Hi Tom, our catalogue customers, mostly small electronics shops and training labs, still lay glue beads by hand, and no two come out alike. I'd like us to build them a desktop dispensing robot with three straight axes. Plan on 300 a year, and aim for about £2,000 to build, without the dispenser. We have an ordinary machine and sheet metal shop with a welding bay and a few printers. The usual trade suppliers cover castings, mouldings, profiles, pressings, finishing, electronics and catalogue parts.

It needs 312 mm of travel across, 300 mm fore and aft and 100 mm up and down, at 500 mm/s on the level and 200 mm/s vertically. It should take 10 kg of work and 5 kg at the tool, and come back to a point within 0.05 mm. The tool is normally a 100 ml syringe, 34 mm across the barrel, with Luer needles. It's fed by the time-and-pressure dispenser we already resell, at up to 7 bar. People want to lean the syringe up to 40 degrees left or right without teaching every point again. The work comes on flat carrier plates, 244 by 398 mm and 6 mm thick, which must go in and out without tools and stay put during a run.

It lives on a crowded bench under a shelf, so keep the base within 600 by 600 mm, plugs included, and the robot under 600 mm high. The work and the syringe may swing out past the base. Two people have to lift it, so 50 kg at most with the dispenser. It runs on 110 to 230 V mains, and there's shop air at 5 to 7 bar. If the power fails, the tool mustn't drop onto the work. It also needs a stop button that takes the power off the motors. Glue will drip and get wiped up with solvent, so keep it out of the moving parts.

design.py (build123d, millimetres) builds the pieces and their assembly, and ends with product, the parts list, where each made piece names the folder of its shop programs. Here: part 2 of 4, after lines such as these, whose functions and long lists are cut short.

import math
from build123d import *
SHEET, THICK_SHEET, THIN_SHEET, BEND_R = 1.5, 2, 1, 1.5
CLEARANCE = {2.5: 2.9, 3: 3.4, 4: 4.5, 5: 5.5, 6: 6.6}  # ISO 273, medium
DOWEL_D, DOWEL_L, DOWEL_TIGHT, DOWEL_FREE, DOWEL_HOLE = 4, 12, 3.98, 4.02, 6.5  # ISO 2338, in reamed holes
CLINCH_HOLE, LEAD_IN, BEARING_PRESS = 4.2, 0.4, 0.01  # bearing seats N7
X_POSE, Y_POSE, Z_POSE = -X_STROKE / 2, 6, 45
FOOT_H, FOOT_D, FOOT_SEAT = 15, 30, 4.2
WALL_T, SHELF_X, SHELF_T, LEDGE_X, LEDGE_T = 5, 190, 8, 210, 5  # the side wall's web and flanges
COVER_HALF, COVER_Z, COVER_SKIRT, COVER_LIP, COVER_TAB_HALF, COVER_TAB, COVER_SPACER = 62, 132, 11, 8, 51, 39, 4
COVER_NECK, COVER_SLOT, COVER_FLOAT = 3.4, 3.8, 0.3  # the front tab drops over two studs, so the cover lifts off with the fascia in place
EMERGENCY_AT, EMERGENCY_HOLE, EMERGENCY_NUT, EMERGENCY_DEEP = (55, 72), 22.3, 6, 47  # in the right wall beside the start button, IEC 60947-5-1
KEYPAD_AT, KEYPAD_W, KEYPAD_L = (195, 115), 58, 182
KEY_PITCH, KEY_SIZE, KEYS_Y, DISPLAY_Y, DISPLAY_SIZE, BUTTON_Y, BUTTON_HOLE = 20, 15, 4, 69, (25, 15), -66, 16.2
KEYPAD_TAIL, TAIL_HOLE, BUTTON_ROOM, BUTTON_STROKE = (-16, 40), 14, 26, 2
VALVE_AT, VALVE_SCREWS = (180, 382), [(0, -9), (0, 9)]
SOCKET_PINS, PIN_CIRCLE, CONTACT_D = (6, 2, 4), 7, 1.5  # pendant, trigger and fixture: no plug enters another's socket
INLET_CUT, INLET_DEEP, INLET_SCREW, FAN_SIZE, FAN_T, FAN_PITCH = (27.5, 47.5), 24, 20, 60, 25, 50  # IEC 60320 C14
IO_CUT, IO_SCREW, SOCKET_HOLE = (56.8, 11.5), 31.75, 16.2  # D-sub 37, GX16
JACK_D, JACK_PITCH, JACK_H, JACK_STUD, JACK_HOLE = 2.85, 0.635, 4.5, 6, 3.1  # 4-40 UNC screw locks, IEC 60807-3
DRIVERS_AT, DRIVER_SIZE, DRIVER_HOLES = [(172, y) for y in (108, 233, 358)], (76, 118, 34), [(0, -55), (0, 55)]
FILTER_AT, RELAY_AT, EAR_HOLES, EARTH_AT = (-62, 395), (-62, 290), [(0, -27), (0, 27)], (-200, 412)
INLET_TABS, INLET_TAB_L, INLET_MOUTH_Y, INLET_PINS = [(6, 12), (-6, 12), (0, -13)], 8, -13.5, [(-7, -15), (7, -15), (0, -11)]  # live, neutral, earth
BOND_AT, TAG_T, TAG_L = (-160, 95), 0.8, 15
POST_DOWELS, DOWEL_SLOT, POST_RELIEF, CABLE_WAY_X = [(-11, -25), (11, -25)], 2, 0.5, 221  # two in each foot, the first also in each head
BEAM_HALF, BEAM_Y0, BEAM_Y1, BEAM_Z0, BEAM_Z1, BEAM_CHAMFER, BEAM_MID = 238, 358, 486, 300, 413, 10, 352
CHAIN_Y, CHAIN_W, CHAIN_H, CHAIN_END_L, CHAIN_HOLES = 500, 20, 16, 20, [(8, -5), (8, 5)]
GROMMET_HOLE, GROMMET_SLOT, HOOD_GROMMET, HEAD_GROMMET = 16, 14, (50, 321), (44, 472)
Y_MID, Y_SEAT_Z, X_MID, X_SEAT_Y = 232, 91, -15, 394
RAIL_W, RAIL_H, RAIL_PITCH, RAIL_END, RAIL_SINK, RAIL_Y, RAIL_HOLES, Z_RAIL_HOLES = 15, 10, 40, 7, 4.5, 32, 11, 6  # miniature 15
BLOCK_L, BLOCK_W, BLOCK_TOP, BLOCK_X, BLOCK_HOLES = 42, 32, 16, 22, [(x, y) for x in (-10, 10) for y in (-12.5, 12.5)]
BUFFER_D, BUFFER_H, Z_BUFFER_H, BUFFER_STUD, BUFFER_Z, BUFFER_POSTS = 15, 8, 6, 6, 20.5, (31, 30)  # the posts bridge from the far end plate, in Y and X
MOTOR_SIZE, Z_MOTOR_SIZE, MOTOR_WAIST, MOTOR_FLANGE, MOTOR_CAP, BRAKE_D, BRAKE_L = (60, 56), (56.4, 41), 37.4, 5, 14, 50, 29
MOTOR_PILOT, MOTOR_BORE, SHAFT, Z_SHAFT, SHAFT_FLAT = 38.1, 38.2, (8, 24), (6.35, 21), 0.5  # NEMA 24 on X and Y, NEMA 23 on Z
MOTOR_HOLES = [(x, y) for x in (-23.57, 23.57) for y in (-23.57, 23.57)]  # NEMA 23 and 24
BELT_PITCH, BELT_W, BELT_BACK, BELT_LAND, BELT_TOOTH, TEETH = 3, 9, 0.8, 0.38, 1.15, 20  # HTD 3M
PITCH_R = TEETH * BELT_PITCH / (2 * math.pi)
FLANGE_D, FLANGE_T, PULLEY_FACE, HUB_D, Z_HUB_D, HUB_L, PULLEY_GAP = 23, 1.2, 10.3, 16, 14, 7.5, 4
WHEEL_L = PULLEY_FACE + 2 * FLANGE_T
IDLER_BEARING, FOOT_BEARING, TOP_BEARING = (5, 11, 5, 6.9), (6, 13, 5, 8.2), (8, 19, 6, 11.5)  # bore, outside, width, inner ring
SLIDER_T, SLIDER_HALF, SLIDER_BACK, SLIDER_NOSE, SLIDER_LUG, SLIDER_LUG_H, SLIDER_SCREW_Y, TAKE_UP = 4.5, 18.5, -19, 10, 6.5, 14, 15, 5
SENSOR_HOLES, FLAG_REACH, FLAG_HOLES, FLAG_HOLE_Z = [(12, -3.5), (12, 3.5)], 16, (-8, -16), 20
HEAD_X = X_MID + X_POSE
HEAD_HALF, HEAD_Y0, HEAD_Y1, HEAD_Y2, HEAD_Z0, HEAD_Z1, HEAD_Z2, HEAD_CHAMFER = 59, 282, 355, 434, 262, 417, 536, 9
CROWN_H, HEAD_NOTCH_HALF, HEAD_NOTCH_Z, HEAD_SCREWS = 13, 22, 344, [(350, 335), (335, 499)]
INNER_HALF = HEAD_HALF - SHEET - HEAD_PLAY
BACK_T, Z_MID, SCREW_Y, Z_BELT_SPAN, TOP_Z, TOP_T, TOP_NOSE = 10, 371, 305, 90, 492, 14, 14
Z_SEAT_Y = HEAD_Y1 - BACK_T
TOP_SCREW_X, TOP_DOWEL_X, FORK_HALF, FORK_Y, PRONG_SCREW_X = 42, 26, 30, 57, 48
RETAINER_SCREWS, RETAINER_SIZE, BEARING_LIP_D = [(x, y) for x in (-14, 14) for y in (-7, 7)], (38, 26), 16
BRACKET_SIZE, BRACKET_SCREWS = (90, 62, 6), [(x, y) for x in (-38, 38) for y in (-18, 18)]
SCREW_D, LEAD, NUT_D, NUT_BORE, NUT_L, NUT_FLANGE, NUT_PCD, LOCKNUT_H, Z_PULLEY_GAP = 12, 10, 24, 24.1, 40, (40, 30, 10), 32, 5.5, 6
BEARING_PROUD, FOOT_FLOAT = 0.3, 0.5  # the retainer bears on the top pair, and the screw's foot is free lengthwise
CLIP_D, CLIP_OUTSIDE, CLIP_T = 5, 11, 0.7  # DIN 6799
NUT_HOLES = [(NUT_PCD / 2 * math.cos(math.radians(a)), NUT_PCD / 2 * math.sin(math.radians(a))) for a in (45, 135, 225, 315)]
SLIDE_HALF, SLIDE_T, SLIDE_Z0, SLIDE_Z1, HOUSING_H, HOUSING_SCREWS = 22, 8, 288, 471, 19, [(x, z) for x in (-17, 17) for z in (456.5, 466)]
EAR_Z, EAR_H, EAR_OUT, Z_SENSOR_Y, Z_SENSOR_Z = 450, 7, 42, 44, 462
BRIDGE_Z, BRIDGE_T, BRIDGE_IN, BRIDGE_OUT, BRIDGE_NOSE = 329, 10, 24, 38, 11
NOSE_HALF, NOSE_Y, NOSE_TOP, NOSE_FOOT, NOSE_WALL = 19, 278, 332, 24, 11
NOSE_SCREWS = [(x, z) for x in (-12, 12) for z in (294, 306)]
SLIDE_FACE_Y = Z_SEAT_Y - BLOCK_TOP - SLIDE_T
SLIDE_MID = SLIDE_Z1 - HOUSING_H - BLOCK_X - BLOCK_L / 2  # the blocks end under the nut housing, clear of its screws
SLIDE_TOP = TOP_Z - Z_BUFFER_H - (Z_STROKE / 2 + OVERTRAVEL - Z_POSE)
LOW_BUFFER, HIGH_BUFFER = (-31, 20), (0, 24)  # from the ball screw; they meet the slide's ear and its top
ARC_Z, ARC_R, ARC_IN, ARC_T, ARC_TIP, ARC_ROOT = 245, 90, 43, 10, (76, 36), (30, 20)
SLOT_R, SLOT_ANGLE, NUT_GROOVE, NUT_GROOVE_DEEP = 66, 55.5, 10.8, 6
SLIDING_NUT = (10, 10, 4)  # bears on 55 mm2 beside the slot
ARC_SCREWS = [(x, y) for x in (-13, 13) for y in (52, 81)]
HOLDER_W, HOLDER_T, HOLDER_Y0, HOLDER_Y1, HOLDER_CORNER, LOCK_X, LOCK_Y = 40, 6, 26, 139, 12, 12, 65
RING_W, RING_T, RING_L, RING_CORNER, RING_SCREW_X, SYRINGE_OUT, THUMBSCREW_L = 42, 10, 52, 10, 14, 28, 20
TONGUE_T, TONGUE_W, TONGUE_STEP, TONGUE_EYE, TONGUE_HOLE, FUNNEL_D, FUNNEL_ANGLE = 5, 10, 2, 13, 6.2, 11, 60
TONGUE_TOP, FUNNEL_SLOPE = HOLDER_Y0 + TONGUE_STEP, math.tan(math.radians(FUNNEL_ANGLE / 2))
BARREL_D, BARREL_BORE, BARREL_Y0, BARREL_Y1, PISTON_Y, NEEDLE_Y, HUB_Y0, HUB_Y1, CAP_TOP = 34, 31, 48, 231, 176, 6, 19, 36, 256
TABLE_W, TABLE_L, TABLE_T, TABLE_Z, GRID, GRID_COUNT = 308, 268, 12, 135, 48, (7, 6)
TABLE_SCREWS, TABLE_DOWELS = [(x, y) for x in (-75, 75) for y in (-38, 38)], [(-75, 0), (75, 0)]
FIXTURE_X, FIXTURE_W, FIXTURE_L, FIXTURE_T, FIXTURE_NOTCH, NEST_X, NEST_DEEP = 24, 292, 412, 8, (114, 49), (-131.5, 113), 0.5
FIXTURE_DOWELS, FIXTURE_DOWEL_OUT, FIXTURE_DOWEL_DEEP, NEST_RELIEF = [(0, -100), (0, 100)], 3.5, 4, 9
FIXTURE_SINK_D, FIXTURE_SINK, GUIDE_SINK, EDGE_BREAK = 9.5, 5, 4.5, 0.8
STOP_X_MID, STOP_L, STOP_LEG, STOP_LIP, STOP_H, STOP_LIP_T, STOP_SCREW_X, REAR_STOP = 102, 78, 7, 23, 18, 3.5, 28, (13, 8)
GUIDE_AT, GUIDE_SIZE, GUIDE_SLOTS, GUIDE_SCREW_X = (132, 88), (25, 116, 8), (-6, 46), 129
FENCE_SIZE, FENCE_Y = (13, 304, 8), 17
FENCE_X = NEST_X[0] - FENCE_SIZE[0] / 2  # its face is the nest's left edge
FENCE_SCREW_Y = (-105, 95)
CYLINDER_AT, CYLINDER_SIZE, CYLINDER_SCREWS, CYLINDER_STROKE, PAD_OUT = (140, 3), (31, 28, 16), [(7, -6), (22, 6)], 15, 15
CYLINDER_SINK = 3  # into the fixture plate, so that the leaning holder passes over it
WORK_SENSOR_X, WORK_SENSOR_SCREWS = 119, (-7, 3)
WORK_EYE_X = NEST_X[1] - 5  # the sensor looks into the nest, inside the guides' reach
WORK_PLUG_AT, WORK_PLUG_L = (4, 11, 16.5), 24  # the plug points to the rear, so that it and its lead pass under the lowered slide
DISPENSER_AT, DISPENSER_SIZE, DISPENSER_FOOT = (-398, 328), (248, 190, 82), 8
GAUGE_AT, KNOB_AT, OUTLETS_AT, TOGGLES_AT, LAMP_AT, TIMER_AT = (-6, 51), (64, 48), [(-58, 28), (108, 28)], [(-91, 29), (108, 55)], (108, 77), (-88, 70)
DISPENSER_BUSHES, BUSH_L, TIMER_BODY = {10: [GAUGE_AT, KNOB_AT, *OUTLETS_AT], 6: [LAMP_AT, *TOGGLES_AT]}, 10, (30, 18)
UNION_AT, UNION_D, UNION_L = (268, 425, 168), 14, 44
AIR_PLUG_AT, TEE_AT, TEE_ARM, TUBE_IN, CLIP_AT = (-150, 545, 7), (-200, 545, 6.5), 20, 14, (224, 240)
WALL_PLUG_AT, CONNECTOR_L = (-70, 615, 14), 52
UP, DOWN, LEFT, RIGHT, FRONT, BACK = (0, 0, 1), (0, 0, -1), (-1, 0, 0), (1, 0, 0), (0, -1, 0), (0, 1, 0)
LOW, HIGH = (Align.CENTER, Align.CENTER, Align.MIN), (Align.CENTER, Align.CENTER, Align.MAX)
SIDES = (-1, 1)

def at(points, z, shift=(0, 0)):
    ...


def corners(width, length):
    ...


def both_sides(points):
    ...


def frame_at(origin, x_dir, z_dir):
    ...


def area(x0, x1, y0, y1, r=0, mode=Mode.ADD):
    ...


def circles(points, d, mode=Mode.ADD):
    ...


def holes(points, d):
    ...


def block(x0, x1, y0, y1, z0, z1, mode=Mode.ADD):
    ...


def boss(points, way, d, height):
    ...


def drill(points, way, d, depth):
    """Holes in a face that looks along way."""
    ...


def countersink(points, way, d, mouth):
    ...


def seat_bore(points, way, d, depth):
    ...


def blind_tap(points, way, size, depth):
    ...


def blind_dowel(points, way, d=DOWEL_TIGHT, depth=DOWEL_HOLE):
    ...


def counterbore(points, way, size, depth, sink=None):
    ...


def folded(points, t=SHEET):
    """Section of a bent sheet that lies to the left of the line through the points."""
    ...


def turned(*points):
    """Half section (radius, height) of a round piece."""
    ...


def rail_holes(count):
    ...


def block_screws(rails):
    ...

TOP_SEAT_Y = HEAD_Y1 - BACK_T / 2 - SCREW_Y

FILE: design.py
def make_z_top_plate():
    rear = HEAD_Y2 - SHEET - SCREW_Y
    with BuildPart() as plate:
        with BuildSketch():
            area(-INNER_HALF, INNER_HALF, -TOP_NOSE, rear, 2)
            area(-FORK_HALF, FORK_HALF, FORK_Y, rear + 10, 4.5, Mode.SUBTRACT)
        extrude(amount=TOP_T)
        drill([(0, 0, TOP_T)], UP, BEARING_LIP_D, TOP_T)
        seat_bore([(0, 0, TOP_T)], UP, TOP_BEARING[1], 2 * TOP_BEARING[2] - BEARING_PROUD)
        blind_tap(at(RETAINER_SCREWS, TOP_T), UP, 3, 7)
        drill([(*HIGH_BUFFER, TOP_T)], UP, 5, TOP_T)
        counterbore([(s * TOP_SCREW_X, TOP_SEAT_Y, TOP_T) for s in SIDES], UP, 5, TOP_T)
        seat_bore([(s * TOP_DOWEL_X, TOP_SEAT_Y, 0) for s in SIDES], DOWN, DOWEL_FREE, TOP_T)
        drill(at(BRACKET_SCREWS, TOP_T, (0, Z_BELT_SPAN)), UP, 4, TOP_T)
        blind_tap([(s * PRONG_SCREW_X, rear, TOP_T / 2) for s in SIDES], BACK, 4, 8)
        for s in SIDES:
            blind_tap([(s * INNER_HALF, HEAD_SCREWS[1][0] - SCREW_Y, HEAD_SCREWS[1][1] - TOP_Z)], (s, 0, 0), 3, 8)
    return plate.part


def make_bearing_retainer():
    with BuildPart() as retainer:
        with BuildSketch():
            RectangleRounded(*RETAINER_SIZE, 3)
            holes([(0, 0)], BEARING_LIP_D)
            holes(RETAINER_SCREWS, CLEARANCE[3])
        extrude(amount=THICK_SHEET)
    return retainer.part


def make_z_motor_bracket():
    width, length, thick = BRACKET_SIZE
    with BuildPart() as bracket:
        with BuildSketch():
            RectangleRounded(width, length, 3)
            holes(MOTOR_HOLES, 4)
            with Locations(*BRACKET_SCREWS):
                SlotCenterToCenter(TAKE_UP, CLEARANCE[4], rotation=90, mode=Mode.SUBTRACT)
        extrude(amount=thick)
        seat_bore([(0, 0, 0)], DOWN, MOTOR_BORE, thick)
    return bracket.part


def make_screw_bridge():
    rear = Z_SEAT_Y - SCREW_Y
    with BuildPart() as bridge:
        with BuildSketch() as outline:
            area(-BRIDGE_OUT, BRIDGE_OUT, -BRIDGE_NOSE, rear)
            chamfer(outline.vertices().group_by(Axis.Y)[0], 12)
            area(-BRIDGE_IN, BRIDGE_IN, SLIDE_FACE_Y - SCREW_Y - 3, rear + 10, 4.5, Mode.SUBTRACT)
        extrude(amount=BRIDGE_T)
        drill([(0, 0, BRIDGE_T)], UP, FOOT_BEARING[1] - 2, BRIDGE_T)
        seat_bore([(0, 0, 0)], DOWN, FOOT_BEARING[1] - BEARING_PRESS, FOOT_BEARING[2])
        blind_tap([(s * (BRIDGE_IN + BRIDGE_OUT) / 2, rear, BRIDGE_T / 2) for s in SIDES], BACK, 4, 12)
        drill([(*LOW_BUFFER, BRIDGE_T)], UP, 5, BRIDGE_T)
    return bridge.part


def make_z_slide():
    """x runs up from the middle between its blocks, which meet z = BLOCK_TOP."""
    with BuildPart() as slide:
        with BuildSketch(Plane.XY.offset(BLOCK_TOP)) as outline:
            area(SLIDE_Z0 - SLIDE_MID, SLIDE_TOP - SLIDE_MID, -SLIDE_HALF, SLIDE_HALF)
            area(EAR_Z - EAR_H - SLIDE_MID, EAR_Z - SLIDE_MID, 0, EAR_OUT)
            fillet([v for v in outline.vertices() if abs(v.Y - SLIDE_HALF) < 0.1 and SLIDE_Z0 < v.X + SLIDE_MID < SLIDE_Z1], 1.6)
        extrude(amount=SLIDE_T)
        counterbore(at(block_screws((0,)), BLOCK_TOP + SLIDE_T), UP, 3, SLIDE_T)
        counterbore([(z - SLIDE_MID, x, BLOCK_TOP) for x, z in HOUSING_SCREWS + NOSE_SCREWS], DOWN, 4, SLIDE_T)
        drill([(EAR_Z - SLIDE_MID, Z_SENSOR_Y + y, FLAG_HOLE_Z) for y in FLAG_HOLES], RIGHT, 3, EAR_H)
    return slide.part


def make_nut_housing():
    half = SLIDE_FACE_Y - SCREW_Y
    with BuildPart() as housing:
        with BuildSketch():
            RectangleRounded(2 * SLIDE_HALF, 2 * half, 1)
            holes(NUT_HOLES, 4)
        extrude(amount=-HOUSING_H)
        seat_bore([(0, 0, 0)], UP, NUT_BORE, HOUSING_H)
        blind_tap([(x, half, z - SLIDE_Z1) for x, z in HOUSING_SCREWS], BACK, 4, 8)
    return housing.part


def make_tool_nose():
    deep = SLIDE_FACE_Y - NOSE_Y
    with BuildPart() as nose:
        with BuildSketch(Plane.YZ):
            area(0, deep, 0, NOSE_FOOT)
            area(0, NOSE_WALL, 0, NOSE_TOP - SLIDE_Z0)
        extrude(amount=NOSE_HALF, both=True)
        for x, y in ARC_SCREWS:
            mouth = [(x, 0, ARC_Z + y - SLIDE_Z0)]
            if mouth[0][2] > NOSE_FOOT:
                drill(mouth, FRONT, 4, NOSE_WALL)
            else:
                blind_tap(mouth, FRONT, 4, 8)
        blind_tap([(x, deep, z - SLIDE_Z0) for x, z in NOSE_SCREWS], BACK, 4, 8)
    return nose.part


def make_head_cover():
    deep, c, high = HEAD_Y2 - HEAD_Y0, HEAD_CHAMFER, HEAD_Z2 - CROWN_H - HEAD_Z0
    with BuildPart() as cover:
        extrude(folded([(-HEAD_HALF, deep), (-HEAD_HALF, c), (c - HEAD_HALF, 0), (HEAD_HALF - c, 0), (HEAD_HALF, c), (HEAD_HALF, deep)]), high)
        block(-HEAD_HALF, HEAD_HALF, HEAD_Y1 - HEAD_Y0, deep, 0, HEAD_Z1 - HEAD_Z0, Mode.SUBTRACT)  # it reaches back over the beam
        with BuildSketch(Plane.XZ):
            area(-HEAD_NOTCH_HALF, HEAD_NOTCH_HALF, -10, HEAD_NOTCH_Z - HEAD_Z0, 2)
        extrude(amount=-SHEET, mode=Mode.SUBTRACT)
        for s in SIDES:
            drill([(s * HEAD_HALF, y - HEAD_Y0, z - HEAD_Z0) for y, z in HEAD_SCREWS], (s, 0, 0), CLEARANCE[3], SHEET)
    return cover.part


def crown_body(inset):
    """The faceted top of the head, inset below its outer face, and run on behind and below."""
    r = BEND_R + SHEET
    half, c, rear, top = HEAD_HALF - r, HEAD_CHAMFER - r * (2 - math.sqrt(2)), HEAD_Y2 - HEAD_Y0 + 30, CROWN_H - r
    with BuildPart() as body:
        block(-half, half, r, rear, -30, top)
        split(bisect_by=Plane((0, r + c, top), z_dir=(0, -1, 1)), keep=Keep.BOTTOM)
        for s in SIDES:
            split(bisect_by=Plane((s * (half - c), r, 0), z_dir=(s, -1, 0)), keep=Keep.BOTTOM)
            split(bisect_by=Plane((s * (half - c), 0, top), z_dir=(s, 0, 1)), keep=Keep.BOTTOM)
            split(bisect_by=Plane((s * (half - c), r + c, top + 1), z_dir=(s, -1, 1)), keep=Keep.BOTTOM)
        offset(amount=r - inset, kind=Kind.ARC)
    return body.part


def make_head_crown():
    with BuildPart() as crown:
        add(crown_body(0))
        add(crown_body(SHEET), mode=Mode.SUBTRACT)
        block(-HEAD_HALF - 1, HEAD_HALF + 1, -1, HEAD_Y2 - HEAD_Y0, 0, CROWN_H + 1, Mode.INTERSECT)
    return crown.part


ARM_Z = HEAD_Z1 + 0.5


def make_head_back():
    """Closes the overhang; its tongue reaches over the beam and tows the cable chain."""
    half, high, c = HEAD_HALF - SHEET - 0.7, HEAD_Z2 - SHEET - 0.5 - ARM_Z, HEAD_CHAMFER
    with BuildPart() as back:
        with BuildSketch(Plane.XZ) as panel:
            area(-half, half, 5, high)
            chamfer(panel.vertices().group_by(Axis.Y)[-1], c)
        extrude(amount=SHEET)
        extrude(Plane.YZ * folded([(-SHEET, 10), (-SHEET, 0), (CHAIN_Y + CHAIN_W / 2 + 2 - HEAD_Y2, 0)]), CHAIN_END_L, both=True)
        drill([(s * PRONG_SCREW_X, 0, TOP_Z + TOP_T / 2 - ARM_Z) for s in SIDES], BACK, CLEARANCE[4], SHEET)
        x, z = HEAD_GROMMET[0], HEAD_GROMMET[1] - ARM_Z
        drill([(x, 0, z)], BACK, GROMMET_HOLE, SHEET)
        block(x, half, -SHEET, 0, z - GROMMET_SLOT / 2, z + GROMMET_SLOT / 2, Mode.SUBTRACT)  # cables go in with their plugs on
        drill(at(CHAIN_HOLES, 0, (0, CHAIN_Y - HEAD_Y2)), DOWN, CLINCH_HOLE, SHEET)
    return back.part


# Arc plate and holders: y runs up from the arc's centre, z toward the operator from the arc plate's face
def arc_slot(width, angle):
    with BuildSketch() as slot:
        with BuildLine(mode=Mode.PRIVATE):
            path = CenterArc((0, 0), SLOT_R, 90 - angle, 2 * angle)
        SlotArc(path, width)
    return slot.sketch


def make_arc_plate():
    half = [ARC_ROOT, ARC_TIP, (ARC_TIP[0], ARC_R)]
    with BuildPart() as plate:
        with BuildSketch():
            Polygon(*half, *[(-x, y) for x, y in half[::-1]], align=None)
            Circle(ARC_R, mode=Mode.INTERSECT)
            Circle(ARC_IN, mode=Mode.SUBTRACT)
            add(arc_slot(CLEARANCE[4], SLOT_ANGLE), mode=Mode.SUBTRACT)
        extrude(amount=-ARC_T)
        extrude(Plane.XY.offset(-ARC_T) * arc_slot(NUT_GROOVE, SLOT_ANGLE + 15), NUT_GROOVE_DEEP, mode=Mode.SUBTRACT)  # runs out at both ends, and keeps the nuts from turning
        counterbore(at(ARC_SCREWS, 0), UP, 4, ARC_T)
    return plate.part


RING_SCREWS = [(s * RING_SCREW_X, HOLDER_Y1 - RING_T / 2) for s in SIDES]


def make_holder_bracket():
    with BuildPart() as bracket:
        with BuildSketch() as outline:
            area(-HOLDER_W / 2, HOLDER_W / 2, HOLDER_Y0, HOLDER_Y1)
            chamfer(outline.vertices().group_by(Axis.Y)[0], HOLDER_CORNER)
            holes(both_sides([(LOCK_X, LOCK_Y)]) + [(0, HOLDER_Y1 - 21)], CLEARANCE[4])
            holes(at(corners(19, 18), 0, (0, LOCK_Y)), 4)  # M4, for a valve in place of the syringe
        extrude(amount=HOLDER_T)
        counterbore(at(RING_SCREWS, 0), DOWN, 3, HOLDER_T)
        blind_tap([(0, HOLDER_Y0, HOLDER_T / 2)], FRONT, 3, 8)
    return bracket.part


def make_holder_ring():
    """The syringe's axis is z; the bracket meets y = SYRINGE_OUT."""
    front = SYRINGE_OUT - RING_L
    with BuildPart() as ring:
        with BuildSketch() as outline:
            area(-RING_W / 2, RING_W / 2, front, SYRINGE_OUT)
            chamfer(outline.vertices().group_by(Axis.Y)[0], RING_CORNER)
        extrude(amount=-RING_T)
        drill([(0, 0, 0)], UP, BARREL_D + 0.3, RING_T)
        countersink([(0, 0, 0)], UP, BARREL_D + 0.3, BARREL_D + 2.3)
        drill([(0, front, -RING_T / 2)], FRONT, 4, -front)
        blind_tap([(s * RING_SCREW_X, SYRINGE_OUT, -RING_T / 2) for s in SIDES], BACK, 3, 7)
    return ring.part


def make_needle_tongue():
    """Its funnel leads the needle in and seats the hub; its step bears on the bracket's face, so that it can't turn on its screw."""
    with BuildPart() as tongue:
        with BuildSketch() as outline:
            area(-TONGUE_W / 2, TONGUE_W / 2, 0, SYRINGE_OUT + HOLDER_T)
            Circle(TONGUE_EYE / 2)
            fillet([v for v in outline.vertices() if abs(abs(v.X) - TONGUE_W / 2) < 0.01 and v.Y < SYRINGE_OUT], 7)
            holes([(0, 0)], TONGUE_HOLE)
            holes([(0, SYRINGE_OUT + HOLDER_T / 2)], CLEARANCE[3])
        extrude(amount=-TONGUE_T)
        block(-TONGUE_W, TONGUE_W, SYRINGE_OUT, SYRINGE_OUT + HOLDER_T, -TONGUE_STEP, 0, Mode.SUBTRACT)
        Cone(TONGUE_HOLE / 2, FUNNEL_D / 2, (FUNNEL_D - TONGUE_HOLE) / 2 / FUNNEL_SLOPE, align=HIGH, mode=Mode.SUBTRACT)
    return tongue.part


# Table and fixture
def make_table():
    with BuildPart() as table:
        with BuildSketch():
            RectangleRounded(TABLE_W, TABLE_L, 5)
            with GridLocations(GRID, GRID, *GRID_COUNT):
                Circle(2, mode=Mode.SUBTRACT)  # M4
        extrude(amount=TABLE_T)
        counterbore(at(TABLE_SCREWS, TABLE_T), UP, 5, TABLE_T)
        seat_bore(at(TABLE_DOWELS, 0), DOWN, DOWEL_FREE, TABLE_T)
        seat_bore(at(FIXTURE_DOWELS, TABLE_T, (FIXTURE_X, 0)), UP, DOWEL_TIGHT, TABLE_T)
    return table.part


STOP_SCREW_XS = [i * STOP_X_MID + j * STOP_SCREW_X for i in SIDES for j in SIDES]
REAR_STOP_Y = (FIXTURE_L - REAR_STOP[0]) / 2
GUIDE_SCREWS = [(GUIDE_SCREW_X, s * (GUIDE_AT[1] + y)) for s in SIDES for y in GUIDE_SLOTS]
UNDER_SCREWS = [(x, REAR_STOP_Y) for x in STOP_SCREW_XS]
CYLINDER_UNDER = [(CYLINDER_AT[0] + x, CYLINDER_AT[1] + y) for x, y in CYLINDER_SCREWS]


def make_fixture_plate():
    end, (notch_w, notch_l) = FIXTURE_L / 2, FIXTURE_NOTCH
    with BuildPart() as plate:
        with BuildSketch() as outline:
            Rectangle(FIXTURE_W, FIXTURE_L)
            for s in SIDES:
                area(-notch_w / 2, notch_w / 2, s * (end - notch_l), s * end, mode=Mode.SUBTRACT)
            area(0, CYLINDER_AT[0] + 28, CYLINDER_AT[1] - 11, CYLINDER_AT[1] + 12)  # ear under the cylinder
            fillet(outline.vertices(), 5)
        extrude(amount=FIXTURE_T)
        with BuildSketch(Plane.XY.offset(FIXTURE_T)):
            area(*NEST_X, -end - 20, end - REAR_STOP[0])
            circles([(x - s * NEST_RELIEF / 2, end - REAR_STOP[0]) for s, x in zip(SIDES, NEST_X)], NEST_RELIEF)  # the cutter runs out under the rear stops
        extrude(amount=-NEST_DEEP, mode=Mode.SUBTRACT)
        with BuildSketch(Plane.XY.offset(FIXTURE_T)):  # pocket for the cylinder and its pad, open at the ear's end
            half = CYLINDER_SIZE[1] / 2 + 1
            area(CYLINDER_AT[0] - PAD_OUT - CYLINDER_STROKE - 1, CYLINDER_AT[0] + CYLINDER_SIZE[0] + 5, CYLINDER_AT[1] - half, CYLINDER_AT[1] + half, 4.5)
        extrude(amount=-CYLINDER_SINK, mode=Mode.SUBTRACT)
        grid = [(i * GRID / 2, j * GRID / 2, FIXTURE_T) for i in (-3, -1, 1, 3) for j in (-3, -1, 1, 3)]
        drill(grid, UP, CLEARANCE[4], FIXTURE_T)
        drill(grid, UP, FIXTURE_SINK_D, FIXTURE_SINK)
        drill(at(GUIDE_SCREWS, FIXTURE_T), UP, 4, FIXTURE_T)
        blind_dowel(at(FIXTURE_DOWELS[:1], 0), DOWN, DOWEL_FREE, FIXTURE_DOWEL_DEEP)
        with BuildSketch():  # the hole places the plate, and the slot in line with it sets it square
            with Locations(FIXTURE_DOWELS[1]):
                SlotCenterToCenter(DOWEL_SLOT, DOWEL_FREE, rotation=90)
        extrude(amount=FIXTURE_DOWEL_DEEP, mode=Mode.SUBTRACT)
        chamfer(plate.edges(Select.LAST).group_by(Axis.Z)[0], LEAD_IN)
        counterbore(at(UNDER_SCREWS + [(FENCE_X, y) for y in FENCE_SCREW_Y], 0), DOWN, 3, FIXTURE_T, FIXTURE_SINK)
        counterbore(at(CYLINDER_UNDER, 0), DOWN, 3, FIXTURE_T, FIXTURE_SINK - CYLINDER_SINK)
        blind_tap([(x, -end, FIXTURE_T / 2) for x in STOP_SCREW_XS], FRONT, 3, 8)
        blind_tap([(WORK_SENSOR_X + x, end, FIXTURE_T / 2) for x in WORK_SENSOR_SCREWS], BACK, 3, 7)
    return plate.part


def make_front_stop():
    with BuildPart() as stop:
        with BuildSketch():
            area(-STOP_L / 2, STOP_L / 2, -STOP_LEG, STOP_LIP, 2)
        extrude(amount=STOP_H)
        chamfer(stop.edges().group_by(Axis.Z)[-1], EDGE_BREAK)
        block(-STOP_L, STOP_L, 0, STOP_LIP, 0, STOP_H - STOP_LIP_T, Mode.SUBTRACT)  # work 6 thick slides under the lip
        counterbore([(s * STOP_SCREW_X, -STOP_LEG, FIXTURE_T / 2) for s in SIDES], FRONT, 3, STOP_LEG)
    return stop.part


def make_rear_stop():
    deep, high = REAR_STOP
    with BuildPart() as stop:
        with BuildSketch():
            RectangleRounded(STOP_L, deep, 2)
        extrude(amount=high)
        drill([(s * STOP_SCREW_X, 0, 0) for s in SIDES], DOWN, 3, high)
        drill([(0, -deep / 2, high / 2)], FRONT, 4, deep)
        drill([(WORK_EYE_X - STOP_X_MID, -deep / 2, high / 2)], FRONT, CLEARANCE[3], deep)  # the work sensor looks through it
    return stop.part


def make_side_guide():
    width, length, thick = GUIDE_SIZE
    with BuildPart() as guide:
        with BuildSketch():
            RectangleRounded(width, length, 2)
        extrude(amount=thick)
        chamfer(guide.edges().group_by(Axis.Z)[-1], EDGE_BREAK)
        for slot, deep in ((CLEARANCE[4], thick), (9, GUIDE_SINK)):
            with BuildSketch(Plane.XY.offset(thick)):
                with Locations(*[(0, y) for y in GUIDE_SLOTS]):
                    SlotCenterToCenter(12, slot)
            extrude(amount=-deep, mode=Mode.SUBTRACT)
    return guide.part


def make_fence():
    with BuildPart() as fence:
        Box(*FENCE_SIZE, align=LOW)
        chamfer(fence.edges().group_by(Axis.Z)[-1], EDGE_BREAK)
        blind_tap([(0, y - FENCE_Y, 0) for y in FENCE_SCREW_Y], DOWN, 3, 5.5)
    return fence.part


# Bought: fasteners
HEADS = {  # diameter and height of the head, size of the key
    "Cap": {2.5: (4.5, 2.5, 2), 3: (5.5, 3, 2.5), 4: (7, 4, 3), 5: (8.5, 5, 4), 6: (10, 6, 5)},
    "Button": {2.5: (4.7, 1.5, 1.5), 3: (5.7, 1.65, 2), 4: (7.6, 2.2, 2.5)},
    "Pan": {3: (5.6, 2.4, 3)},
    "Hexagon": {4: (6.5, 2.8, 7)},
    "Countersunk": {3: (6.72, 0, 2), 5: (11.2, 0, 3)}}
STANDARDS = {"Cap": "ISO4762", "Black cap": "ISO4762", "Button": "ISO7380", "Pan": "ISO7045", "Hexagon": "ISO4017", "Countersunk": "ISO10642"}


def make_screw(kind, size, length):
    kind = "Cap" if kind == "Black cap" else kind
    head, high, key = HEADS[kind][size]
    r, rim, tip = size / 2, head / 2, 0.12 * size
    outline = {"Cap": [(r, 0), (rim, 0), (rim, 0.9 * high), (0.9 * rim, high)],
               "Button": [(r, 0), (rim, 0), (rim, 0.15 * high), (0.85 * rim, 0.55 * high), (0.5 * rim, high)],
               "Pan": [(r, 0), (rim, 0), (rim, 0.45 * high), (0.85 * rim, 0.78 * high), (0.57 * rim, high)],
               "Hexagon": [(r, 0), (rim, 0), (rim, high)],
               "Countersunk": [(r, r - rim), (rim, 0)]}[kind]
    with BuildPart() as screw:
        revolve(turned((0, -length), (r - tip, -length), (r, tip - length), *outline, (0, high)), Axis.Z)
        with BuildSketch(Plane.XY.offset(high)):
            if kind == "Pan":
                Rectangle(key, 0.7)
                Rectangle(0.7, key)
            else:
                RegularPolygon(key / 2, 6, major_radius=False)
        if kind == "Hexagon":
            extrude(amount=-high)
        else:
            extrude(amount=-0.4 * size, mode=Mode.SUBTRACT)
    return screw.part


def make_set_screw():
    with BuildPart() as screw:
        Cylinder(1.5, 4, align=HIGH)
        chamfer(screw.edges().group_by(Axis.Z)[0], 0.5)
        with BuildSketch():
            RegularPolygon(0.75, 6, major_radius=False)
        extrude(amount=-2, mode=Mode.SUBTRACT)
    return screw.part


def make_nut(size, across, high):
    with BuildPart() as nut:
        with BuildSketch():
            RegularPolygon(across / 2, 6, major_radius=False)
            holes([(0, 0)], size)
        extrude(amount=high)
    return nut.part


def make_sliding_nut():
    with BuildPart() as nut:
        Box(*SLIDING_NUT, align=HIGH)
        Hole(2)
    return nut.part


def make_cover_stud():
    neck, head = COVER_SPACER - COVER_FLOAT, COVER_SPACER + SHEET + COVER_FLOAT
    with BuildPart() as stud:
        revolve(turned((0, -6), (1.5, -6), (1.5, 0), (COVER_NECK / 2, 0), (COVER_NECK / 2, head), (2.2, head), (2.7, head + 0.5), (2.7, head + 1.2), (0, head + 1.2)), Axis.Z)
        with BuildSketch():
            RegularPolygon(2.75, 6, major_radius=False)
        extrude(amount=neck)
    return stud.part


def make_jack_post():
    with BuildPart() as post:
        with BuildSketch():
            RegularPolygon(2.5, 6, major_radius=False)
        extrude(amount=JACK_H)
        Cylinder(JACK_D / 2, JACK_STUD, align=HIGH)
        drill([(0, 0, JACK_H)], UP, JACK_D, JACK_H - 1)
    return post.part


def make_sleeve(bore, outside, length):
    with BuildPart() as sleeve:
        Cylinder(outside / 2, length, align=LOW)
        Hole(bore / 2)
    return sleeve.part


def make_clinch_nut():
    with BuildPart() as nut:
        revolve(turned((1.5, -0.9), (CLINCH_HOLE / 2, -0.9), (CLINCH_HOLE / 2, 0), (3.15, 0), (3.15, 1.5), (1.5, 1.5)), Axis.Z)
    return nut.part


def make_dowel():
    with BuildPart() as dowel:
        Cylinder(DOWEL_D / 2, DOWEL_L, align=LOW)
        chamfer(dowel.edges().filter_by(GeomType.CIRCLE), 0.4)
    return dowel.part


def make_e_clip():
    with BuildPart() as clip:
        Cylinder(CLIP_OUTSIDE / 2, CLIP_T, align=LOW)
        Hole(CLIP_D / 2)
        block(0, CLIP_OUTSIDE, -0.41 * CLIP_D, 0.41 * CLIP_D, 0, CLIP_T, Mode.SUBTRACT)
    return clip.part


def make_thumbscrew():
    with BuildPart() as screw:
        Cylinder(4.5, 6, align=LOW)
        chamfer(screw.edges().filter_by(GeomType.CIRCLE), 0.6)
        with PolarLocations(4.6, 18):
            Cylinder(0.4, 6, align=LOW, mode=Mode.SUBTRACT)
        Cylinder(2, THUMBSCREW_L, align=HIGH)
    return screw.part


def make_ball_plunger():
    with BuildPart() as plunger:
        Cylinder(2, 9, align=HIGH)
        with Locations((0, 0, -0.45)):
            Sphere(1.25)
        block(-2, 2, -0.3, 0.3, -9, -8, Mode.SUBTRACT)
    return plunger.part


def make_foot():
    with BuildPart() as foot:
        revolve(turned((2.65, 0), (2.65, -FOOT_SEAT), (5.5, -FOOT_SEAT), (5.5, -FOOT_H), (FOOT_D / 2 - 2.5, -FOOT_H), (FOOT_D / 2, 0)), Axis.Z)
    return foot.part


def make_grommet():
    r = GROMMET_HOLE / 2
    with BuildPart() as grommet:
        revolve(turned((r - 2, 2), (r - 2, -SHEET - 2), (r + 2, -SHEET - 2), (r + 2, -SHEET), (r, -SHEET), (r, 0), (r + 2, 0), (r + 2, 2)), Axis.Z)
    return grommet.part


# Bought: guides, bearings and drives
def rail_section(play):
    w, waist = RAIL_W / 2 + play, 6.3 + play
    half = [(w, 0), (w, 4.5), (waist, 5.8), (waist, 6.8), (w, 8), (w, RAIL_H + play)]
    with BuildSketch(Plane.YZ) as section:
        Polygon(*half, *[(-y, z) for y, z in half[::-1]], align=None)
    return section.sketch


def make_rail(count):
    mouths = [(x, 0, RAIL_H) for x in rail_holes(count)]
    with BuildPart() as rail:
        extrude(rail_section(0), mouths[-1][0] + RAIL_END, both=True)
        drill(mouths, UP, 3.5, RAIL_H)
        drill(mouths, UP, 6, RAIL_SINK)
    return rail.part


def make_guide_block():
    with BuildPart() as guide:
        block(-13.35, 13.35, -BLOCK_W / 2, BLOCK_W / 2, 4, BLOCK_TOP)
        block(-BLOCK_L / 2, BLOCK_L / 2, 0.5 - BLOCK_W / 2, BLOCK_W / 2 - 0.5, 4, BLOCK_TOP - 0.6)  # end caps with wipers
        extrude(rail_section(0.05), BLOCK_L, both=True, mode=Mode.SUBTRACT)
        drill(at(BLOCK_HOLES, BLOCK_TOP), UP, 3, 4)
    return guide.part


def make_buffer(height):
    with BuildPart() as buffer:
        Cylinder(BUFFER_D / 2, height, align=LOW)
        Cylinder(2.5, BUFFER_STUD, align=HIGH)
    return buffer.part


def make_buffer_post(length):
    with BuildPart() as post:
        with BuildSketch():
            RegularPolygon(5, 6, major_radius=False)
        extrude(amount=length)
        Cylinder(2.5, BUFFER_STUD, align=HIGH)
        drill([(0, 0, length)], UP, 5, 10)
    return post.part


def make_inner_ring(bearing):
    bore, _, width, inner = bearing
    return make_sleeve(bore, inner, width)


def make_outer_ring(bearing):
    _, outside, width, inner = bearing
    with BuildPart() as ring:
        Cylinder(outside / 2, width, align=LOW)
        chamfer(ring.edges().filter_by(GeomType.CIRCLE), 0.3)
        Hole(inner / 2 + 0.05)
    return ring.part


def motor_section(side):
    with BuildSketch() as section:
        Rectangle(side, side)
        with Locations(*corners(side, side)):  # room for the screws and their key
            RectangleRounded(side - MOTOR_WAIST, side - MOTOR_WAIST, 4.8, mode=Mode.SUBTRACT)
    return section.sketch

def make_motor(side, length, shaft):
    with BuildPart() as motor:
        with BuildSketch():
            RectangleRounded(side, side, 4)
            holes(MOTOR_HOLES, 5.1)
        extrude(amount=-MOTOR_FLANGE)
        extrude(motor_section(side), -length)
        Cylinder(MOTOR_PILOT / 2, 1.6, align=LOW)
        block(side / 2, side / 2 + 6, -8, 8, 2 - length, MOTOR_CAP - 2 - length)  # keyed socket
        drill([(0, 0, 1.6)], UP, shaft + 0.1, 32)
    return motor.part


def shaft_flats(d, z0, z1):
    r = d / 2
    block(r - SHAFT_FLAT, r, -r, r, z0, z1, Mode.SUBTRACT)
    block(-r, r, r - SHAFT_FLAT, r, z0, z1, Mode.SUBTRACT)


def make_motor_shaft(d, length):
    with BuildPart() as shaft:
        boss([(0, 0, -30)], UP, d, 30 + length)
        chamfer(shaft.edges().group_by(Axis.Z)[-1], LEAD_IN)
        shaft_flats(d, PULLEY_GAP + 2, length)
    return shaft.part


def make_brake():
    r = BRAKE_D / 2
    with BuildPart() as brake:  # flange, friction disc, armature and coil
        revolve(turned((0, 0), (r, 0), (r, -3), (r - 5, -3), (r - 5, -7), (r, -7), (r, 1 - BRAKE_L), (r - 1, -BRAKE_L), (0, -BRAKE_L)), Axis.Z)
    return brake.part


def toothed_wheel():
    tip = PITCH_R - BELT_LAND
    with BuildPart() as wheel:
        with BuildSketch():
            Circle(tip)
            with PolarLocations(tip, TEETH, start_angle=180 / TEETH):
                Polygon((0.3, 1.2), (-1.25, 0.6), (-1.25, -0.6), (0.3, -1.2), align=None, mode=Mode.SUBTRACT)
        extrude(amount=WHEEL_L)
        boss([(0, 0, 0), (0, 0, WHEEL_L - FLANGE_T)], UP, FLANGE_D, FLANGE_T)
    return wheel.part


def make_pulley(bore, hub):
    with BuildPart() as pulley:
        Cylinder(hub / 2, HUB_L, align=LOW)
        add(Pos(0, 0, HUB_L) * toothed_wheel())
        Hole(bore / 2)
        drill([(hub / 2, 0, HUB_L / 2)], RIGHT, 3, hub / 2)
        drill([(0, hub / 2, HUB_L / 2)], BACK, 3, hub / 2)
    return pulley.part


def make_idler():
    _, outside, width, _ = IDLER_BEARING
    with BuildPart() as idler:
        add(toothed_wheel())
        Hole(outside / 2 - 0.8)
        drill([(0, 0, 0)], DOWN, outside - BEARING_PRESS, width)
        drill([(0, 0, WHEEL_L)], UP, outside - BEARING_PRESS, width)
    return idler.part


def make_belt(span):  # the open belts are drawn as loops; their ends meet in the middle of the clamp
    def point(run, r):
        """The point that lies run along the pitch line, clockwise from the top of the first wheel, at radius r."""
        for start, side in ((0, 1), (span, -1)):
            if run < span:
                return start + side * run, side * r
            turn = (run - span) / PITCH_R
            if turn < math.pi:
                return span - start + side * r * math.sin(turn), side * r * math.cos(turn)
            run -= span + math.pi * PITCH_R

    land = PITCH_R - BELT_LAND
    tooth = [(-1, land), (-0.55, land - BELT_TOOTH), (0.55, land - BELT_TOOTH), (1, land)]
    with BuildPart() as belt:
        with BuildSketch():
            with Locations((span / 2, 0)):
                SlotCenterToCenter(span, 2 * (PITCH_R + BELT_BACK))
            Polygon(*[point((k + 0.5) * BELT_PITCH + u, r) for k in range(2 * span // BELT_PITCH + TEETH) for u, r in tooth][::-1], align=None, mode=Mode.SUBTRACT)
        extrude(amount=BELT_W / 2, both=True)
    return belt.part


SCREW_SHOULDER, SCREW_FOOT, THREAD_END = TOP_T + BEARING_PROUD - 2 * TOP_BEARING[2], BRIDGE_Z - TOP_Z, BRIDGE_Z + BRIDGE_T + 1 - TOP_Z


def make_ball_screw():
    r, foot, journal, pulley = SCREW_D / 2, FOOT_BEARING[0] / 2, TOP_BEARING[0] / 2, TOP_T + Z_PULLEY_GAP
    clip = SCREW_FOOT - FOOT_FLOAT
    end, groove, shoulder = clip - 2.5, clip - CLIP_T - 0.05, SCREW_FOOT + FOOT_BEARING[2] + FOOT_FLOAT
    with BuildPart() as screw:
        revolve(turned((0, end), (foot - LEAD_IN, end), (foot, end + LEAD_IN), (foot, groove), (CLIP_D / 2, groove), (CLIP_D / 2, clip), (foot, clip),
                       (foot, shoulder), (journal, shoulder), (journal, THREAD_END), (r, THREAD_END), (r, 0), (r - 0.5, 0),
                       (r - 0.5, SCREW_SHOULDER), (journal, SCREW_SHOULDER), (journal, pulley), (Z_SHAFT[0] / 2, pulley), (Z_SHAFT[0] / 2, pulley + 18), (0, pulley + 18)), Axis.Z)
        shaft_flats(Z_SHAFT[0], pulley + 1, pulley + 18)
    return screw.part


def make_ball_nut():
    across, flats, thick = NUT_FLANGE
    with BuildPart() as nut:
        with BuildSketch():
            Circle(across / 2)
            Rectangle(across, flats, mode=Mode.INTERSECT)
        extrude(amount=thick)
        Cylinder(NUT_D / 2, NUT_L - thick, align=HIGH)
        Hole(SCREW_D / 2)
        drill(at(NUT_HOLES, thick), UP, CLEARANCE[4], thick)
        drill(at(NUT_HOLES, thick), UP, 7.2, 4.5)
    return nut.part


def make_lock_nut():
    with BuildPart() as nut:
        Cylinder(5.5, LOCKNUT_H, align=LOW)
        with BuildSketch(Plane.XY.offset(1)):
            RegularPolygon(6, 6, major_radius=False)
        extrude(amount=LOCKNUT_H - 1)
        Hole(TOP_BEARING[0] / 2)
    return nut.part


def make_home_sensor():
    with BuildPart() as sensor:
        block(0, 20, -6.8, 6.8, 0, 3)
        block(0, 7, -6.8, 6.8, 0, 15)
        block(0, 7, -2.5, 2.5, 6, 15, Mode.SUBTRACT)
        block(16, 20, -5, 5, 0, 7)  # keyed socket
        drill(at(SENSOR_HOLES, 3), UP, CLEARANCE[3], 3)
    return sensor.part


def make_chain_end():
    with BuildPart() as end:
        block(-CHAIN_END_L, 0, -CHAIN_W / 2, CHAIN_W / 2, 0, CHAIN_H)
        block(-CHAIN_END_L, 0, 2.5 - CHAIN_W / 2, CHAIN_W / 2 - 2.5, 2, CHAIN_H - 2, Mode.SUBTRACT)
        block(0, 14, -CHAIN_W / 2, CHAIN_W / 2, 0, 2)
        drill(at(CHAIN_HOLES, 2), UP, CLEARANCE[3], 2)
    return end.part


# Bought: electrics
def make_supply(size, pitch, screw, screw_depth):
    length, width, high = size
    edge = length / 2 - 17
    with BuildPart() as supply:
        block(-length / 2, edge, -width / 2, width / 2, 0, high)
        block(edge, length / 2, -width / 2, width / 2, 0, 5)
        block(edge, length / 2 - 2, -26, 26, 0, 17)  # terminals
        with Locations((edge + 7.5, 0, 17)), GridLocations(1, 9.5, 1, 6):
            Box(15, 1.5, 8, align=LOW)
        with Locations((-8.5, 0, high)), GridLocations(12, 1, int(length / 12) - 3, 1):  # vents
            Box(4, width - 24, 2, mode=Mode.SUBTRACT)
        drill(at(corners(*pitch), 0), DOWN, screw, screw_depth)
    return supply.part


def make_driver():
    width, length, high = DRIVER_SIZE
    with BuildPart() as driver:
        Box(width, length, 3, align=LOW)
        block(10 - width / 2, width / 2, 8 - length / 2, length / 2 - 8, 0, high)
        for y in (-25, 25):  # plug-in terminals for signals, and for supply and motor
            block(-width / 2, 10 - width / 2, y - 16, y + 16, 0, 24)
        with Locations((5, 0, high)), GridLocations(8, 1, 7, 1):
            Box(4, length, 10, mode=Mode.SUBTRACT)
        drill(at(DRIVER_HOLES, 3), UP, CLEARANCE[3], 3)
    return driver.part


def make_eared_case(size, rows):
    width, high = size
    with BuildPart() as case:
        Box(width, 44, high, align=LOW)
        fillet(case.edges().filter_by(Axis.Z), 2)
        Box(14, 62, 2, align=LOW)
        with Locations(*[(s * width / 4, y, high) for s in SIDES for y in rows.values()]):  # tabs
            Box(6.3, 0.8, 7, align=LOW)
        drill(at(EAR_HOLES, 2), UP, CLEARANCE[3], 2)
    return case.part


def make_earth_tag():
    with BuildPart() as tag:
        Cylinder(4, TAG_T, align=LOW)
        block(0, 10, -2, 2, 0, TAG_T)
        block(8, TAG_L, -2, 2, 0, 4)
        Hole(2.15)
    return tag.part


def make_mains_inlet():
    with BuildPart() as inlet:
        with BuildSketch():
            RectangleRounded(31, 51.5, 2)
            SlotOverall(50, 12)
        extrude(amount=3)
        Box(INLET_CUT[0] - 0.8, INLET_CUT[1] - 0.8, INLET_DEEP, align=HIGH)
        block(-12, 12, INLET_MOUTH_Y - 8, INLET_MOUTH_Y + 8, -14, 3, Mode.SUBTRACT)
        with Locations(*at(INLET_PINS, -14)):
            Box(2, 4, 13, align=LOW)
        with Locations(*at(INLET_TABS, -INLET_DEEP)):
            Box(4.8, 0.8, INLET_TAB_L, align=HIGH)
        block(-11, 11, -3, 4, 3, 4)  # fuse drawer
        block(-9, 9, 8, 20, 3, 6.5)  # rocker
        ears = [(s * INLET_SCREW, 0, 3) for s in SIDES]
        drill(ears, UP, CLEARANCE[3], 3)
        countersink(ears, UP, CLEARANCE[3], 6.72)
    return inlet.part


def make_cord_connector():
    with BuildPart() as connector:  # IEC 60320 C13
        block(-11.75, 11.75, INLET_MOUTH_Y - 7.75, INLET_MOUTH_Y + 7.75, -14, 4)
        block(-14, 14, INLET_MOUTH_Y - 9, INLET_MOUTH_Y + 9, 4, 36)
        fillet(connector.edges().filter_by(Axis.Z), 3)
        boss([(0, INLET_MOUTH_Y, 0)], UP, 11, CONNECTOR_L)
        with Locations(*at(INLET_PINS, -14)):
            Box(1.94, 3.94, 14, align=LOW, mode=Mode.SUBTRACT)  # sprung contacts
    return connector.part


def make_wall_plug():
    with BuildPart() as plug:  # GB 1002, three flat pins
        block(-14, 14, -17, 17, 14, 40)
        fillet(plug.edges().filter_by(Axis.Z), 7)
        Cylinder(5.5, 14, align=LOW)
        with Locations((10.3, 0, 40)):
            Box(6.4, 1.5, 21, align=LOW)
        with Locations((0, 0, 40)), PolarLocations(7.9, 2, 120, 240):
            Box(1.5, 6.4, 18, align=LOW)
    return plug.part


def make_fan():
    with BuildPart() as fan:
        with BuildSketch():
            RectangleRounded(FAN_SIZE, FAN_SIZE, 4)
            holes([(0, 0)], 57)
            holes(corners(FAN_PITCH, FAN_PITCH), 3.5)
        extrude(amount=FAN_T)
        Cylinder(15.5, FAN_T - 2, align=LOW)
        with PolarLocations(22, 3):
            Box(14, 3, 3, align=LOW)
        with Locations((0, 0, 14)), PolarLocations(20.5, 7):
            Box(12, 18, 1, rotation=(45, 0, 0))
    return fan.part


def make_io_socket():
    with BuildPart() as socket:
        Box(69.4, 12.5, 5, align=HIGH)
        Box(54, 10, 10, align=HIGH)
        with BuildSketch() as shell:
            Trapezoid(55.5, 8, 80, rotation=180)
            fillet(shell.vertices(), 2)
        extrude(amount=6)
        drill([((k - 18) * 1.385, 1.42 - 2.84 * (k % 2), 6) for k in range(37)], UP, 1.1, 3)
        drill([(s * IO_SCREW, 0, 0) for s in SIDES], UP, JACK_D, 5)
    return socket.part


def make_round_socket(pins):
    with BuildPart() as socket:
        revolve(turned((0, -10), (6, -10), (8, -7.5), (8, -2.5), (9.5, -2.5), (9.5, 0), (8, 0), (8, 11.5), (6.6, 11.5), (6.6, 1), (0, 1)), Axis.Z)
        block(-0.8, 0.8, 5.6, 7, 1, 11.5)  # key
        with PolarLocations(PIN_CIRCLE / 2, pins, 90 + 180 / pins):
            Cylinder(CONTACT_D / 2, 8, align=LOW)
    return socket.part


def make_round_plug(pins):
    with BuildPart() as plug:
        revolve(turned((0, 1), (6.45, 1), (6.45, 11.5), (8, 11.5), (8, 4.5), (9.5, 4.5), (9.5, 14), (8.5, 14), (8.5, 30), (5.5, 33), (5.5, 40), (0, 40)), Axis.Z)
        block(-1, 1, 5.4, 7, 1, 11.5, Mode.SUBTRACT)
        with PolarLocations(PIN_CIRCLE / 2, pins, 90 + 180 / pins):
            Cylinder(CONTACT_D / 2, 9, align=LOW, mode=Mode.SUBTRACT)
    return plug.part


def make_stop_body():
    with BuildPart() as body:
        revolve(turned((0, -16), (11, -16), (11, 0), (14.75, 0), (14.75, 11), (0, 11)), Axis.Z)
    return body.part


def make_stop_head():
    with BuildPart() as head:
        revolve(turned((0, 11), (10, 11), (10, 20), (20, 24), (20, 33), (14, 38), (0, 39)), Axis.Z)
    return head.part


def make_stop_contacts():
    with BuildPart() as contacts:
        block(-14, 14, -19, 19, -EMERGENCY_DEEP, -WALL_T - EMERGENCY_NUT)
        drill([(0, 0, 0)], UP, 22, 16)
    return contacts.part


def make_keypad():
    with BuildPart() as keypad:
        with BuildSketch():
            area(2 - KEYPAD_W / 2, KEYPAD_W / 2 - 2, BUTTON_Y + 15, DISPLAY_Y + 12, 2)
        extrude(amount=0.6)
        with BuildSketch():
            with Locations((0, KEYS_Y)), GridLocations(KEY_PITCH, KEY_PITCH, 2, 5):
                RectangleRounded(KEY_SIZE, KEY_SIZE, 2)
        extrude(amount=1.4)
        boss([(*KEYPAD_TAIL, 0)], DOWN, TAIL_HOLE - 3, 10)  # plug
    return keypad.part


def make_display():
    with BuildPart() as display:
        Box(*DISPLAY_SIZE, 0.8, align=LOW)
    return display.part


def make_button_body():
    with BuildPart() as body:
        revolve(turned((0, -26), (6, -26), (6, -14), (8, -14), (8, 0), (12, 0), (12, 3), (10.5, 9), (8.6, 9), (8.6, 3), (0, 3)), Axis.Z)
    return body.part


def make_button_cap():
    with BuildPart() as cap:
        boss([(0, 0, 3 + BUTTON_STROKE)], UP, 17, 9 - BUTTON_STROKE)
        fillet(cap.edges().group_by(Axis.Z)[-1], 1.5)
    return cap.part


def make_work_sensor():
    eye, high = WORK_EYE_X - WORK_SENSOR_X, FIXTURE_T + REAR_STOP[1] / 2
    with BuildPart() as sensor:
        block(-11, 11, 0, 11, 0, 22)
        block(eye - 3, 0, 0, 11, 0, high + 3)
        drill([(eye, 0, high)], FRONT, 3, 0.5)  # lens
        boss([WORK_PLUG_AT], BACK, 11, WORK_PLUG_L)  # plug and its cable clamp
        with Locations(Vector(WORK_PLUG_AT) + (0, WORK_PLUG_L / 2, 0)):
            Box(20, 4, 5)
        drill([(x, 11, FIXTURE_T / 2) for x in WORK_SENSOR_SCREWS], BACK, CLEARANCE[3], 11)
    return sensor.part


# Bought: air
CYLINDER_PORT = (CYLINDER_SIZE[0] - 5, -CYLINDER_SIZE[1] / 2, 5)


def make_cylinder():
    length, width, high = CYLINDER_SIZE
    with BuildPart() as body:
        block(0, length, -width / 2, width / 2, 0, high)
        chamfer(body.edges().filter_by(Axis.X), 1)
        drill([(0, s * (width / 2 - 1), high - 4) for s in SIDES], LEFT, 3.5, length)  # switch grooves
        block(9, 24, -2, 3, high - 0.5, high, Mode.SUBTRACT)
        drill([(0, 0, high / 2)], LEFT, 6.1, length - 6)
        drill(at(CYLINDER_SCREWS, 0), DOWN, 3, 6)
        drill([CYLINDER_PORT], FRONT, 5, 4.5)
        drill([(7, -width / 2, 5)], FRONT, 2.5, 3)  # breather
    return body.part


def make_cylinder_rod():
    with BuildPart() as rod:
        revolve(turned((0, 6 - CYLINDER_SIZE[0]), (3, 6 - CYLINDER_SIZE[0]), (3, 3), (5, 3), (5, 6), (6.5, 6), (6.5, PAD_OUT - 1), (5.5, PAD_OUT), (0, PAD_OUT)), Axis.Z)
    return rod.part


def make_push_elbow():
    with BuildPart() as elbow:
        Cylinder(2.5, 4, align=HIGH)
        Cylinder(4, 10, align=LOW)
        boss([(-5, 0, 10)], RIGHT, 9, 12)
        boss([(7, 0, 10)], RIGHT, 11, 10)
        boss([(17, 0, 10)], RIGHT, 7, 1.5)
        boss([(18.5, 0, 10)], RIGHT, 11, 1.5)
    return elbow.part


def make_air_elbow():
    with BuildPart() as elbow:
        Cylinder(2.5, 6, align=HIGH)
        Cylinder(5.5, 1.5, align=LOW)
        with BuildSketch():
            RegularPolygon(4, 6, major_radius=False)
        extrude(amount=11)
        boss([(0, 0, 5)], LEFT, 5, 18)
        boss([(-8, 0, 5)], LEFT, 7, 8)
        drill([(0, 0, -6)], DOWN, 2.2, 12.5)
        drill([(-18, 0, 5)], LEFT, 2, 18)
    return elbow.part


def make_union():
    r = UNION_D / 2
    half = [(r - 1, 0), (r - 1, 2), (r - 3, 2), (r - 3, 4), (r, 4), (r, UNION_L / 2 - 4), (r - 1, UNION_L / 2 - 2)]
    with BuildPart() as union:
        revolve(turned((2, 0), *half, *[(x, UNION_L - z) for x, z in half[::-1]], (2, UNION_L)), Axis.Z)
    return union.part


def make_tube_tee():
    with BuildPart() as tee:
        boss([(-TEE_ARM, 0, 0)], RIGHT, 13, 2 * TEE_ARM)
        boss([(0, 0, 0)], FRONT, 11, TEE_ARM)
        drill([(TEE_ARM, 0, 0)], RIGHT, 6, 2 * TEE_ARM)
        drill([(0, -TEE_ARM, 0)], FRONT, 4, TEE_ARM)
    return tee.part


def make_tube_clip():
    with BuildPart() as clip:
        block(-8, 8, 0, 2, -8, 8)
        block(-3.5, 3.5, 0, 8, -5, 5)
        drill([(0, 5, 5)], UP, 4, 10)
        block(-1.5, 1.5, 5, 8, -5, 5, Mode.SUBTRACT)
    return clip.part


def make_air_plug():
    with BuildPart() as plug:  # ISO 6150 B
        revolve(turned((3, 0), (7, 0), (7, 16), (4, 18), (4, 24), (6, 26), (6, 29), (4, 31), (4, 40), (2.5, 40)), Axis.Z)
    return plug.part


def make_valve_body():
    with BuildPart() as body:
        Box(14, 28, 20, align=LOW)
        drill(at(VALVE_SCREWS, 20), UP, CLEARANCE[3], 20)
    return body.part


def make_valve_coil():
    with BuildPart() as coil:
        block(7, 36, -17, 15, 0, 24)
        fillet(coil.edges().filter_by(Axis.X), 3)
        boss([(36, 0, 12)], RIGHT, 12, 4)
        block(26, 35, -23, -17, 3, 13)  # lead outlet
    return coil.part


def make_barrel():
    r, bore = BARREL_D / 2, BARREL_BORE / 2
    with BuildPart() as barrel:
        revolve(turned((1, HUB_Y1 - 7), (2, HUB_Y1 - 7), (2.2, HUB_Y1), (5, HUB_Y1), (5, BARREL_Y0 - 7), (r - 3, BARREL_Y0 - 3), (r, BARREL_Y0),  # Luer tip, ISO 80369-7
                       (r, BARREL_Y1), (bore, BARREL_Y1), (bore, BARREL_Y0 + 1), (1, BARREL_Y0 - 5)), Axis.Z)
        with BuildSketch(Plane.XY.offset(BARREL_Y1)):
            Circle(21)
            Rectangle(42, BARREL_D + 1, mode=Mode.INTERSECT)
            holes([(0, 0)], BARREL_BORE)
        extrude(amount=-3)
    return barrel.part


def make_paste():
    with BuildPart() as paste:
        revolve(turned((0, BARREL_Y0 - 5), (1, BARREL_Y0 - 5), (BARREL_BORE / 2, BARREL_Y0 + 1), (BARREL_BORE / 2, PISTON_Y), (0, PISTON_Y)), Axis.Z)
    return paste.part


def make_piston():
    with BuildPart() as piston:
        boss([(0, 0, PISTON_Y)], UP, BARREL_BORE, 8)
        drill([(0, 0, PISTON_Y + 8)], UP, BARREL_BORE - 2, 6)
    return piston.part


def make_air_cap():
    with BuildPart() as cap:
        with BuildSketch(Plane.XY.offset(-6)) as outline:
            Rectangle(48, 30)
            chamfer(outline.vertices(), 5)
        extrude(amount=13)
        block(-21.2, 21.2, -20, 20, -3, 0, Mode.SUBTRACT)  # its two hooks twist under the barrel's flange
        block(-BARREL_D / 2 - 1, BARREL_D / 2 + 1, -20, 20, -6, 0, Mode.SUBTRACT)
        boss([(0, 0, 3)], UP, BARREL_D + 5, 4)  # round rim
        Cylinder(BARREL_BORE / 2, 10, align=HIGH)
        Cylinder(9, CAP_TOP - BARREL_Y1, align=LOW)
        with BuildSketch(Plane.XZ):
            Polygon((-20, 7), (20, 7), (0, 18), align=None)
        extrude(amount=1.2, both=True)
        Hole(2)
    return cap.part


def make_needle_hub():
    shoulder = [(r, TONGUE_TOP - (FUNNEL_D / 2 - r) / FUNNEL_SLOPE) for r in (2.5, 4)]
    with BuildPart() as hub:
        revolve(turned((0.6, HUB_Y0), (1.5, HUB_Y0), *shoulder, (4.5, HUB_Y1), (2.2, HUB_Y1), (2, HUB_Y1 - 7), (0.6, HOLDER_Y0)), Axis.Z)
    return hub.part


def make_needle():
    with BuildPart() as needle:
        boss([(0, 0, NEEDLE_Y)], UP, 1.2, HOLDER_Y0 - NEEDLE_Y)
        drill([(0, 0, NEEDLE_Y)], DOWN, 0.8, HOLDER_Y0)
    return needle.part


# Bought: dispenser; y is the height above the bench, z points out of its front
def make_dispenser_case():
    width, deep, high = DISPENSER_SIZE
    with BuildPart() as case:
        block(-width / 2, width / 2, DISPENSER_FOOT, DISPENSER_FOOT + high, -deep, 2)
        fillet(case.edges().filter_by(Axis.Z), 2)
        block(1.5 - width / 2, width / 2 - 1.5, 0, DISPENSER_FOOT + high - 1.5, 0, 2, Mode.SUBTRACT)
        boss([(x, 0, z - deep / 2) for x, z in corners(width - 40, deep - 40)], BACK, 18, DISPENSER_FOOT)
        for d, points in DISPENSER_BUSHES.items():
            drill(at(points, 0), UP, d, BUSH_L + 2)
        with Locations(TIMER_AT):
            Box(*TIMER_BODY, BUSH_L, align=HIGH, mode=Mode.SUBTRACT)
    return case.part


def make_gauge_bezel():
    with BuildPart() as bezel:
        revolve(turned((25, 0), (30, 0), (30, 2), (28, 4), (25, 4)), Axis.Z)
    return bezel.part


def make_gauge_dial():
    with BuildPart() as dial:
        Cylinder(25, 2, align=LOW)
        Cylinder(5, BUSH_L, align=HIGH)
        with Locations((0, 0, 2)):
            with PolarLocations(20, 11, start_angle=-45, angular_range=270, endpoint=True):
                Box(5, 0.8, 0.8, mode=Mode.SUBTRACT)
            with PolarLocations(7, 1, start_angle=150):
                Box(22, 1.2, 1.6)
            Cylinder(2.5, 2)
    return dial.part


def make_regulator_knob():
    with BuildPart() as knob:
        revolve(turned((0, -BUSH_L), (5, -BUSH_L), (5, 0), (22, 0), (22, 7), (15, 9), (15, 11), (13.5, 11), (13.5, 14), (15, 14), (15, 33), (13, 36), (0, 36)), Axis.Z)
        with Locations((0, 0, 16)), PolarLocations(15.6, 12):
            Cylinder(1.5, 20, align=LOW, mode=Mode.SUBTRACT)
    return knob.part


def make_outlet():
    with BuildPart() as outlet:
        with BuildSketch():
            RegularPolygon(9.5, 6, major_radius=False)
        extrude(amount=5)
        revolve(turned((0, 0), (6.5, 0), (6.5, 13), (4.5, 13), (4.5, 14.5), (6.5, 14.5), (6.5, 16), (0, 16)), Axis.Z)  # body and release collar
        Cylinder(5, BUSH_L, align=HIGH)
        Hole(2)
    return outlet.part


def make_toggle():
    with BuildPart() as toggle:
        revolve(turned((0, -BUSH_L), (3, -BUSH_L), (3, 0), (5.5, 0), (5.5, 2), (3, 2), (3, 7), (1.2, 7), (1.6, 16), (0, 16)), Axis.Z)
    return toggle.part


def make_lamp():
    with BuildPart() as lamp:
        revolve(turned((0, -BUSH_L), (3, -BUSH_L), (3, 0), (4.5, 0), (4.5, 2), (2.5, 3), (1.5, 5), (0, 5)), Axis.Z)
    return lamp.part


def make_timer():
    with BuildPart() as timer:
        Box(34, 22, 4, align=LOW)
        Box(*TIMER_BODY, BUSH_L, align=HIGH)
        with Locations((0, 0, 4)), GridLocations(8, 1, 4, 1):
            Box(5, 14, 2, mode=Mode.SUBTRACT)
    return timer.part


# Places
Y_TRACK, X_TRACK = frame_at((0, Y_MID, Y_SEAT_Z), BACK, UP), frame_at((X_MID, X_SEAT_Y, BEAM_MID), RIGHT, FRONT)
Z_TRACK = frame_at((HEAD_X, Z_SEAT_Y, Z_MID), UP, FRONT)
SADDLE, CARRIAGE, SLIDE = Y_TRACK * Pos(Y_POSE, 0), X_TRACK * Pos(X_POSE, 0), Z_TRACK * Pos(SLIDE_MID - Z_MID, 0)
